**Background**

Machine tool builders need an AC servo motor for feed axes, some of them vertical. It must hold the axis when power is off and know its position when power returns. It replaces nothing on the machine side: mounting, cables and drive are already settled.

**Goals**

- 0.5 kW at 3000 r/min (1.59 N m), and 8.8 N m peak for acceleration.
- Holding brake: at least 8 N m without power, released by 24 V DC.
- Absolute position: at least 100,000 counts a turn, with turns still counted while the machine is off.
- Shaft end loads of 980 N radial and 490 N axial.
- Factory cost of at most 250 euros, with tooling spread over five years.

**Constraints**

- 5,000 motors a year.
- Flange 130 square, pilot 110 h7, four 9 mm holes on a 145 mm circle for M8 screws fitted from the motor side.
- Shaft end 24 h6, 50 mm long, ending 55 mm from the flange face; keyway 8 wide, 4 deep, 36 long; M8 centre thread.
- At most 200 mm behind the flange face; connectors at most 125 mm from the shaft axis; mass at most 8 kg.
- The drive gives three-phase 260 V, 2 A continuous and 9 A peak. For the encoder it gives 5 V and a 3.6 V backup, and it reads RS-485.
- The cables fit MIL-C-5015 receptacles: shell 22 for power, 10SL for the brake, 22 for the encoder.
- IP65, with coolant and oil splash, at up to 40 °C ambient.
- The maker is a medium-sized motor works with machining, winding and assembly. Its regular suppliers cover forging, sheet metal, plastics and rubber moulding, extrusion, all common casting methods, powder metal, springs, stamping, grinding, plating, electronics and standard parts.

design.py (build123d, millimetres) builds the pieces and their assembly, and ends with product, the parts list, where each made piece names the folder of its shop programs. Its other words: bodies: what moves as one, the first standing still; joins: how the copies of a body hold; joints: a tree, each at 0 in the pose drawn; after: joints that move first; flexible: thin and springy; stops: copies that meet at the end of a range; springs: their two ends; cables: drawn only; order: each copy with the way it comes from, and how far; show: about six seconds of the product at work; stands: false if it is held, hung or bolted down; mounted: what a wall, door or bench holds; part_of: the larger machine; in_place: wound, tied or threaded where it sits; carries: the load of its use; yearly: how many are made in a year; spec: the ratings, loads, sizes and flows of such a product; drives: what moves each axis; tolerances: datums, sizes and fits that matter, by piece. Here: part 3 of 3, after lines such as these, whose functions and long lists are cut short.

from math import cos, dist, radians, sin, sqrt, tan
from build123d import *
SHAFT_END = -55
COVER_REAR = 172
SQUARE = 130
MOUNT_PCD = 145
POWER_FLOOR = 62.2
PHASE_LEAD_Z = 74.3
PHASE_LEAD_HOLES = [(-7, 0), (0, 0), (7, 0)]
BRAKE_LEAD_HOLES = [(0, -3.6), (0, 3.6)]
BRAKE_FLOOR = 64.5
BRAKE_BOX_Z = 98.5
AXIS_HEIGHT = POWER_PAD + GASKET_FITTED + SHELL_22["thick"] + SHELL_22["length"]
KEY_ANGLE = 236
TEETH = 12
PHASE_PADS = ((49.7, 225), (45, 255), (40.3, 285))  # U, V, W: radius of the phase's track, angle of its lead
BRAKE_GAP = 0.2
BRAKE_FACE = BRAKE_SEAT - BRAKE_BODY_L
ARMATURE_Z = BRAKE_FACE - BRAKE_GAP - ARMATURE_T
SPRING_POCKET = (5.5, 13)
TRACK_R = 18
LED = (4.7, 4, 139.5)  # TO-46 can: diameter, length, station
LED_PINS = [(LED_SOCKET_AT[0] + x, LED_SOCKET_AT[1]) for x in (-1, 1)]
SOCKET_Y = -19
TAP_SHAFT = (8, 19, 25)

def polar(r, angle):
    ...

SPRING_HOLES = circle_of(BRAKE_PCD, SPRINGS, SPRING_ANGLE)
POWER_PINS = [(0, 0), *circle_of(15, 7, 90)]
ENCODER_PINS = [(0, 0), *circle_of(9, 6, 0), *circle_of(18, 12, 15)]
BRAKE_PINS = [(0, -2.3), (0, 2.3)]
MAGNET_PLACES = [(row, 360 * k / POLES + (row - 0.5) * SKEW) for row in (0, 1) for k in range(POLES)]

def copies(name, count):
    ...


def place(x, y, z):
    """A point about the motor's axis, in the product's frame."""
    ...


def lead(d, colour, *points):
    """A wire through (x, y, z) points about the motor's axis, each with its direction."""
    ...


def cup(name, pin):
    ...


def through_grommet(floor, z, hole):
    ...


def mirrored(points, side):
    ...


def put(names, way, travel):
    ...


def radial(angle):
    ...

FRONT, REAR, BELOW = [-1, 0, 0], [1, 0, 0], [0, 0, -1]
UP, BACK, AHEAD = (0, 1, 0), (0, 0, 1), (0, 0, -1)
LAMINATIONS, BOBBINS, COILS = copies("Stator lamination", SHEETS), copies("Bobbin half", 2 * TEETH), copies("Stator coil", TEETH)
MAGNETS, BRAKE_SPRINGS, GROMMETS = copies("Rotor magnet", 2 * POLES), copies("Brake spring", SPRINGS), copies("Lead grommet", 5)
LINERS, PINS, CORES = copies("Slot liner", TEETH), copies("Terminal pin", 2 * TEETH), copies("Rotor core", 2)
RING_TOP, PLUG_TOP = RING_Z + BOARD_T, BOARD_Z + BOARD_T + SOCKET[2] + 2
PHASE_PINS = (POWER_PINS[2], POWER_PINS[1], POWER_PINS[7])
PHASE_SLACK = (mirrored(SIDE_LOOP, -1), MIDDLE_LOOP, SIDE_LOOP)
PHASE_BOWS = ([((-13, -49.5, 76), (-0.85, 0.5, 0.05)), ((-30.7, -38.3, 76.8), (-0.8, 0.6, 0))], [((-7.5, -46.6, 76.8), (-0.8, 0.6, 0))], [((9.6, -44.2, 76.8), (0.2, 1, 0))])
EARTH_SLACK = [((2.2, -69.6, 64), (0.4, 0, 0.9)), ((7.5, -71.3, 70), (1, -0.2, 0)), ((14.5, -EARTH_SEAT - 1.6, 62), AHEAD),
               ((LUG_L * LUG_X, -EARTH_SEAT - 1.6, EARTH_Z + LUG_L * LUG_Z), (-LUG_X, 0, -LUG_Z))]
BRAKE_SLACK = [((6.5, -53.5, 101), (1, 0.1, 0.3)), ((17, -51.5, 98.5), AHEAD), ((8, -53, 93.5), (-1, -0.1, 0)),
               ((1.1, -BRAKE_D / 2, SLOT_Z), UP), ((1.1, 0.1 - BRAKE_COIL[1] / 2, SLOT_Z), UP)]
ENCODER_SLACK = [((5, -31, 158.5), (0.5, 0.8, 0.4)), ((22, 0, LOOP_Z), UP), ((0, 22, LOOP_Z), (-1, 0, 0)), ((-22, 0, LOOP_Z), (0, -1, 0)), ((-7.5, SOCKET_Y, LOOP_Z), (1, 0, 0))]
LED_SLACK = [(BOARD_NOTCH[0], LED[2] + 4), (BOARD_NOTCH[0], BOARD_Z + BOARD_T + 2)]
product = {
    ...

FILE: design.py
    "joins": [
        # Four laser seams run along the notches; the wound stack is varnished with its ring, and the frame is shrunk on
        *[[a, b, "weld"] for a, b in zip(LAMINATIONS, LAMINATIONS[1:])],
        *[[sheet, "Frame-1", "press"] for sheet in LAMINATIONS],
        *[[COILS[k % TEETH], half, "tie"] for k, half in enumerate(BOBBINS)],
        *[[pin, BOBBINS[TEETH + k // 2], "press"] for k, pin in enumerate(PINS)],
        *[[pin, other, "solder"] for k, pin in enumerate(PINS) for other in (COILS[k // 2], "Connection ring-1")],
        *[[hub, "Shaft-1", "press"] for hub in (*CORES, "Brake hub-1")],
        *[[pole, CORES[row], "glue"] for pole, (row, _) in zip(MAGNETS, MAGNET_PLACES)],
        *[["Magnet band-1", pole, "tie"] for pole in MAGNETS],
        ["Front bearing inner ring-1", "Shaft-1", "press"],
        ["Rear bearing inner ring-1", "Shaft-1", "press"],
        ["Oil seal-1", "Front bracket-1", "press"],
        ["Encoder seal-1", "Rear bracket-1", "press"],
        ["Shaft retaining ring-1", "Shaft-1", "snap"],
        ["Hub retaining ring-1", "Shaft-1", "snap"],
        ["Stator pin-1", "Frame-1", "press"],
        *[[name, "Frame-1", "snap"] for name in GROMMETS[:3]],
        *[[name, "Brake housing-1", "snap"] for name in GROMMETS[3:]],
        ["Dowel-1", "Frame-1", "press"],
        ["Dowel-2", "Frame-1", "press"],
        ["Dowel-3", "Brake housing-1", "press"],
        ["Dowel-4", "Rear bracket-1", "press"],
        *[[name, "Encoder base-1", "press"] for name in copies("Board dowel", 2)],
        ["Hub pin-1", "Disc hub-1", "press"],
        ["Brake coil-1", "Brake body-1", "glue"],
        ["Code disc-1", "Disc hub-1", "glue"],
        ["Turn magnet-1", "Disc hub-1", "glue"],
        ["Encoder LED-1", "Encoder carrier-1", "glue"],
        ["Detector-1", "Encoder board-1", "solder"],
        *[[f"{name} socket-1", "Encoder board-1", "solder"] for name in ("Board", "LED")],
        *[[f"{name} plug-1", f"{name} socket-1", "press"] for name in ("Board", "LED")],  # the plugs' friction lock
        ["Label film-1", "Rating label-1", "glue"],
        *[[film, "Frame-1", "glue"] for film in ("Rating label-1", *copies("Inspection sticker", 2))],
    ],
    "joints": [
        {"name": "shaft", "type": "hinge", "on": "stator", "moves": "rotor", "at": place(0, 0, 0), "axis": REAR, "after": {"brake release": BRAKE_GAP}},
        # The brake coil pulls the armature open, and the springs shut it
        {"name": "brake release", "type": "slide", "on": "stator", "moves": "armature", "at": place(0, 0, ARMATURE_Z), "axis": REAR, "range": [0, BRAKE_GAP]},
    ],
    "stops": [
        {"joint": "brake release", "at": 0, "between": ["Armature-1", "Friction disc-1"]},
        {"joint": "brake release", "at": BRAKE_GAP, "between": ["Armature-1", "Brake body-1"]},
    ],
    "springs": [{"copy": name, "from": ["stator", place(x, y, BRAKE_FACE + SPRING_POCKET[1])], "to": ["armature", place(x, y, BRAKE_FACE - BRAKE_GAP)]}
                for name, (x, y) in zip(BRAKE_SPRINGS, SPRING_HOLES)],
    "drives": [
        {"joint": "shaft", "by": ["Stator coil-1", "Rotor magnet-1"], "rated": 1.59, "peak": 8.8, "speed": 18000, "brake": True},
    ],
    # Supply, all from the machine's drive and cabinet:
    #   3 x 260 V, 1.7 A (7.5 A peak): power receptacle, leads U, V, W, connection ring, four coils a phase in star; earth lead to the frame
    #   The drive's breaker and current limit protect the winding; the motor has no fuse of its own
    #   24 V, 0.8 A through the emergency stop contacts: brake receptacle, two leads, brake coil
    #   5 V, 0.1 A and 3.6 V backup: encoder receptacle, lead with keyed plug, encoder board; RS-485 back by the same lead, with a TVS array at the board's socket
    #   On the board: 3.3 V for the detector and turn sensor; 16 mA from the 5 V rail for the LED, by two wires with a keyed plug
    "cables": [
        *[lead(1.6, colour, (cup("power", pin), UP), *slack, *through_grommet(POWER_FLOOR, PHASE_LEAD_Z, hole), *bow, ((*polar(*ring_pad), RING_TOP), AHEAD))
          for colour, pin, slack, hole, bow, ring_pad in zip(("red", "white", "black"), PHASE_PINS, PHASE_SLACK, PHASE_LEAD_HOLES, PHASE_BOWS, PHASE_PADS)],
        lead(1.6, "green", (cup("power", POWER_PINS[0]), UP), *EARTH_SLACK),
        *[lead(1.4, "blue", (cup("brake", pin), UP), *through_grommet(BRAKE_FLOOR, BRAKE_BOX_Z, hole), *mirrored(BRAKE_SLACK, side))
          for pin, hole, side in zip(BRAKE_PINS, BRAKE_LEAD_HOLES, (-1, 1))],
        # Six wires in one sleeve, drawn as one lead to one pin
        lead(2.2, "grey", (cup("encoder", ENCODER_PINS[2]), UP), *ENCODER_SLACK, ((0, SOCKET_Y, PLUG_TOP), AHEAD)),
        *[lead(0.8, colour, ((TRACK_R, side * 0.8, LED[2] - 1.3), (1, 0, 0)), ((TRACK_R + 6, side * 0.8, LED[2] - 1.2), (1, 0, 0)),
               *[((r, side * 0.8, z), BACK) for r, z in LED_SLACK], ((x + 2.5, side * 0.8 + 2, PLUG_TOP + 3.5), (-0.6, 0.8, 0)), ((x, y, PLUG_TOP), AHEAD))
          for colour, side, (x, y) in zip(("red", "black"), (-1, 1), LED_PINS)],
    ],
    "order": [
        put("Frame-1", REAR, 0),
        put("Dowel-1", FRONT, 10),
        put("Dowel-2", REAR, 15),
        put("Stator pin-1", BELOW, 30),
        {"group": "wound stator", "steps": [
            *[put(sheet, REAR, 5) for sheet in LAMINATIONS],
            put(LINERS, REAR, 40),
            put(BOBBINS[:TEETH], FRONT, 20),
            put(BOBBINS[TEETH:], REAR, 20),
            put(PINS, REAR, 12),
            {"put": COILS, "in_place": "wound"},
            put("Connection ring-1", REAR, 10)]},
        put("@wound stator", FRONT, 70),  # the frame is at 200 C, and 0.4 wider
        put(GROMMETS[:3], BELOW, 35),
        put("Housing O-ring-2", REAR, 60),
        {"group": "brake", "steps": [
            put("Brake body-1", REAR, 0),
            put("Brake coil-1", FRONT, 20),
            put(BRAKE_SPRINGS, FRONT, 20),
            put(copies("Spacer collar", 3), FRONT, 10),
            put("Armature-1", FRONT, 12),
            put("Friction disc-1", FRONT, 10),  # on a centring mandrel, until the springs clamp it
            put("Brake plate-1", FRONT, 12),
            put(copies("Plate screw", 3), FRONT, 20)]},
        {"group": "rear end", "steps": [
            put("Rear bracket-1", REAR, 0),
            put("Dowel-4", REAR, 12),
            put("Wave washer-1", FRONT, 22),
            put("Bearing O-ring-1", FRONT, 12),
            put("Housing O-ring-3", FRONT, 10)]},
        {"group": "brake housing", "steps": [
            put("Brake housing-1", REAR, 0),
            put("Dowel-3", REAR, 10),
            put(GROMMETS[3:], BELOW, 30)]},
        {"group": "rotor", "steps": [
            put("Shaft-1", REAR, 0),
            put("Core key-1", radial(KEY_ANGLE), 30),
            *[put(name, REAR, 115) for name in CORES],
            *[put(pole, radial(KEY_ANGLE + a), 15) for pole, (_, a) in zip(MAGNETS, MAGNET_PLACES)],  # unmagnetised until they are banded
            {"put": ["Magnet band-1"], "in_place": "wound"},
            put("Hub key-1", radial(KEY_ANGLE), 30),
            put("Brake hub-1", REAR, 70),
            put("Hub retaining ring-1", REAR, 60),  # then the rotor is balanced to G2.5, with putty in the grooves of its two end faces
            put("@brake", REAR, 65),  # by hand and in the open: the disc's boss is in view as it meets the hub
            put(["Rear bearing inner ring-1", "Rear bearing outer ring-1"], REAR, 35),
            put("@rear end", REAR, 35),  # slides over the bearing; the brake is released to find its pilot
            put(copies("Brake screw", 3), FRONT, 40),
            put("@brake housing", FRONT, 175),
            put(copies("Bracket screw", 4), REAR, 30)]},
        put("@rotor", REAR, 150),  # on a guide, against the magnets' pull
        {"group": "front end", "steps": [
            put("Front bracket-1", REAR, 0),
            put(["Front bearing inner ring-1", "Front bearing outer ring-1"], REAR, 25),
            put("Bearing retainer-1", REAR, 10),
            put(copies("Retainer screw", 3), REAR, 15),
            put("Housing O-ring-1", REAR, 20)]},
        put("@front end", FRONT, 90),  # a sleeve on the inner ring is drawn on by the shaft's M8 thread
        put(copies("Tie bolt", 4), FRONT, 105),
        put("Shaft retaining ring-1", FRONT, 70),  # this and the seal go over a sleeve that covers keyway and track
        put("Oil seal-1", FRONT, 65),
        put("Encoder seal-1", REAR, 20),
        put("Earth lug-1", BELOW, 25),
        put("Earth washer-1", BELOW, 25),
        put("Earth screw-1", BELOW, 28),
        put(["Large gasket-1", "Small gasket-1"], BELOW, 10),
        put(["Power receptacle-1", "Brake receptacle-1"], BELOW, 20),
        put(copies("Box screw", 8), BELOW, 35),
        {"group": "encoder base", "steps": [
            put("Encoder base-1", REAR, 0),
            put(copies("Board dowel", 2), REAR, 10),
            put("Base O-ring-1", FRONT, 5),
            put("Cover O-ring-1", REAR, 20)]},
        put("@encoder base", REAR, 15),
        put(copies("Base screw", 3), REAR, 25),
        put("Encoder carrier-1", REAR, 20),
        put("Encoder LED-1", REAR, 15),
        {"group": "disc", "steps": [
            put("Disc hub-1", REAR, 0),
            put("Hub pin-1", radial(KEY_ANGLE), 10),
            put("Code disc-1", REAR, 5),  # its track is centred on the hub's bore under a microscope before the adhesive is cured
            put("Turn magnet-1", REAR, 5)]},
        put("@disc", REAR, 20),
        put("Hub screw-1", REAR, 20),  # tightened against the brake
        {"group": "board", "steps": [put("Encoder board-1", REAR, 0), put("Detector-1", FRONT, 5), put(["Board socket-1", "LED socket-1"], REAR, 5)]},
        put("@board", REAR, 10),
        put(copies("Board screw", 3), REAR, 30),
        put(["Board plug-1", "LED plug-1"], REAR, 10),  # then direct current holds the rotor on a pole, and the controller stores its zero and error table
        {"group": "cover", "steps": [
            put("Encoder cover-1", REAR, 0),
            put("Large gasket-2", BELOW, 10),
            put("Encoder receptacle-1", BELOW, 20),
            put(copies("Receptacle screw", 4), BELOW, 35)]},
        put("@cover", REAR, 35),
        put(copies("Cover screw", 4), REAR, 45),
        put(["Rating label-1", *copies("Inspection sticker", 2)], [0, -1, 0], 45),
        put("Label film-1", [0, -1, 0], 10),
    ],
    "show": [
        {"move": {"brake release": BRAKE_GAP}, "seconds": 0.5},
        {"move": {"shaft": 1080}, "seconds": 2.5},
        {"move": {"shaft": 990}, "seconds": 0.7},
        {"move": {"shaft": 0}, "seconds": 2},
        {"move": {"brake release": 0}, "seconds": 0.5},
    ],
    "carries": [{"on": ["Shaft-1"], "newtons": 980}, {"on": ["Shaft-1"], "newtons": 490, "way": REAR}],
    "spec": {"grams": 7000, "size": [COVER_REAR - SHAFT_END, SQUARE, AXIS_HEIGHT + SQUARE / 2], "volts": 260, "watts": 500, "ip": 65,
             "mates": [["Front bracket-1", f"PCD {MOUNT_PCD}"], ["Shaft-1", f"M{TAP_SHAFT[0]}"]],
             "loads": [{"joint": "shaft", "newton_metres": 8.8}]},
}
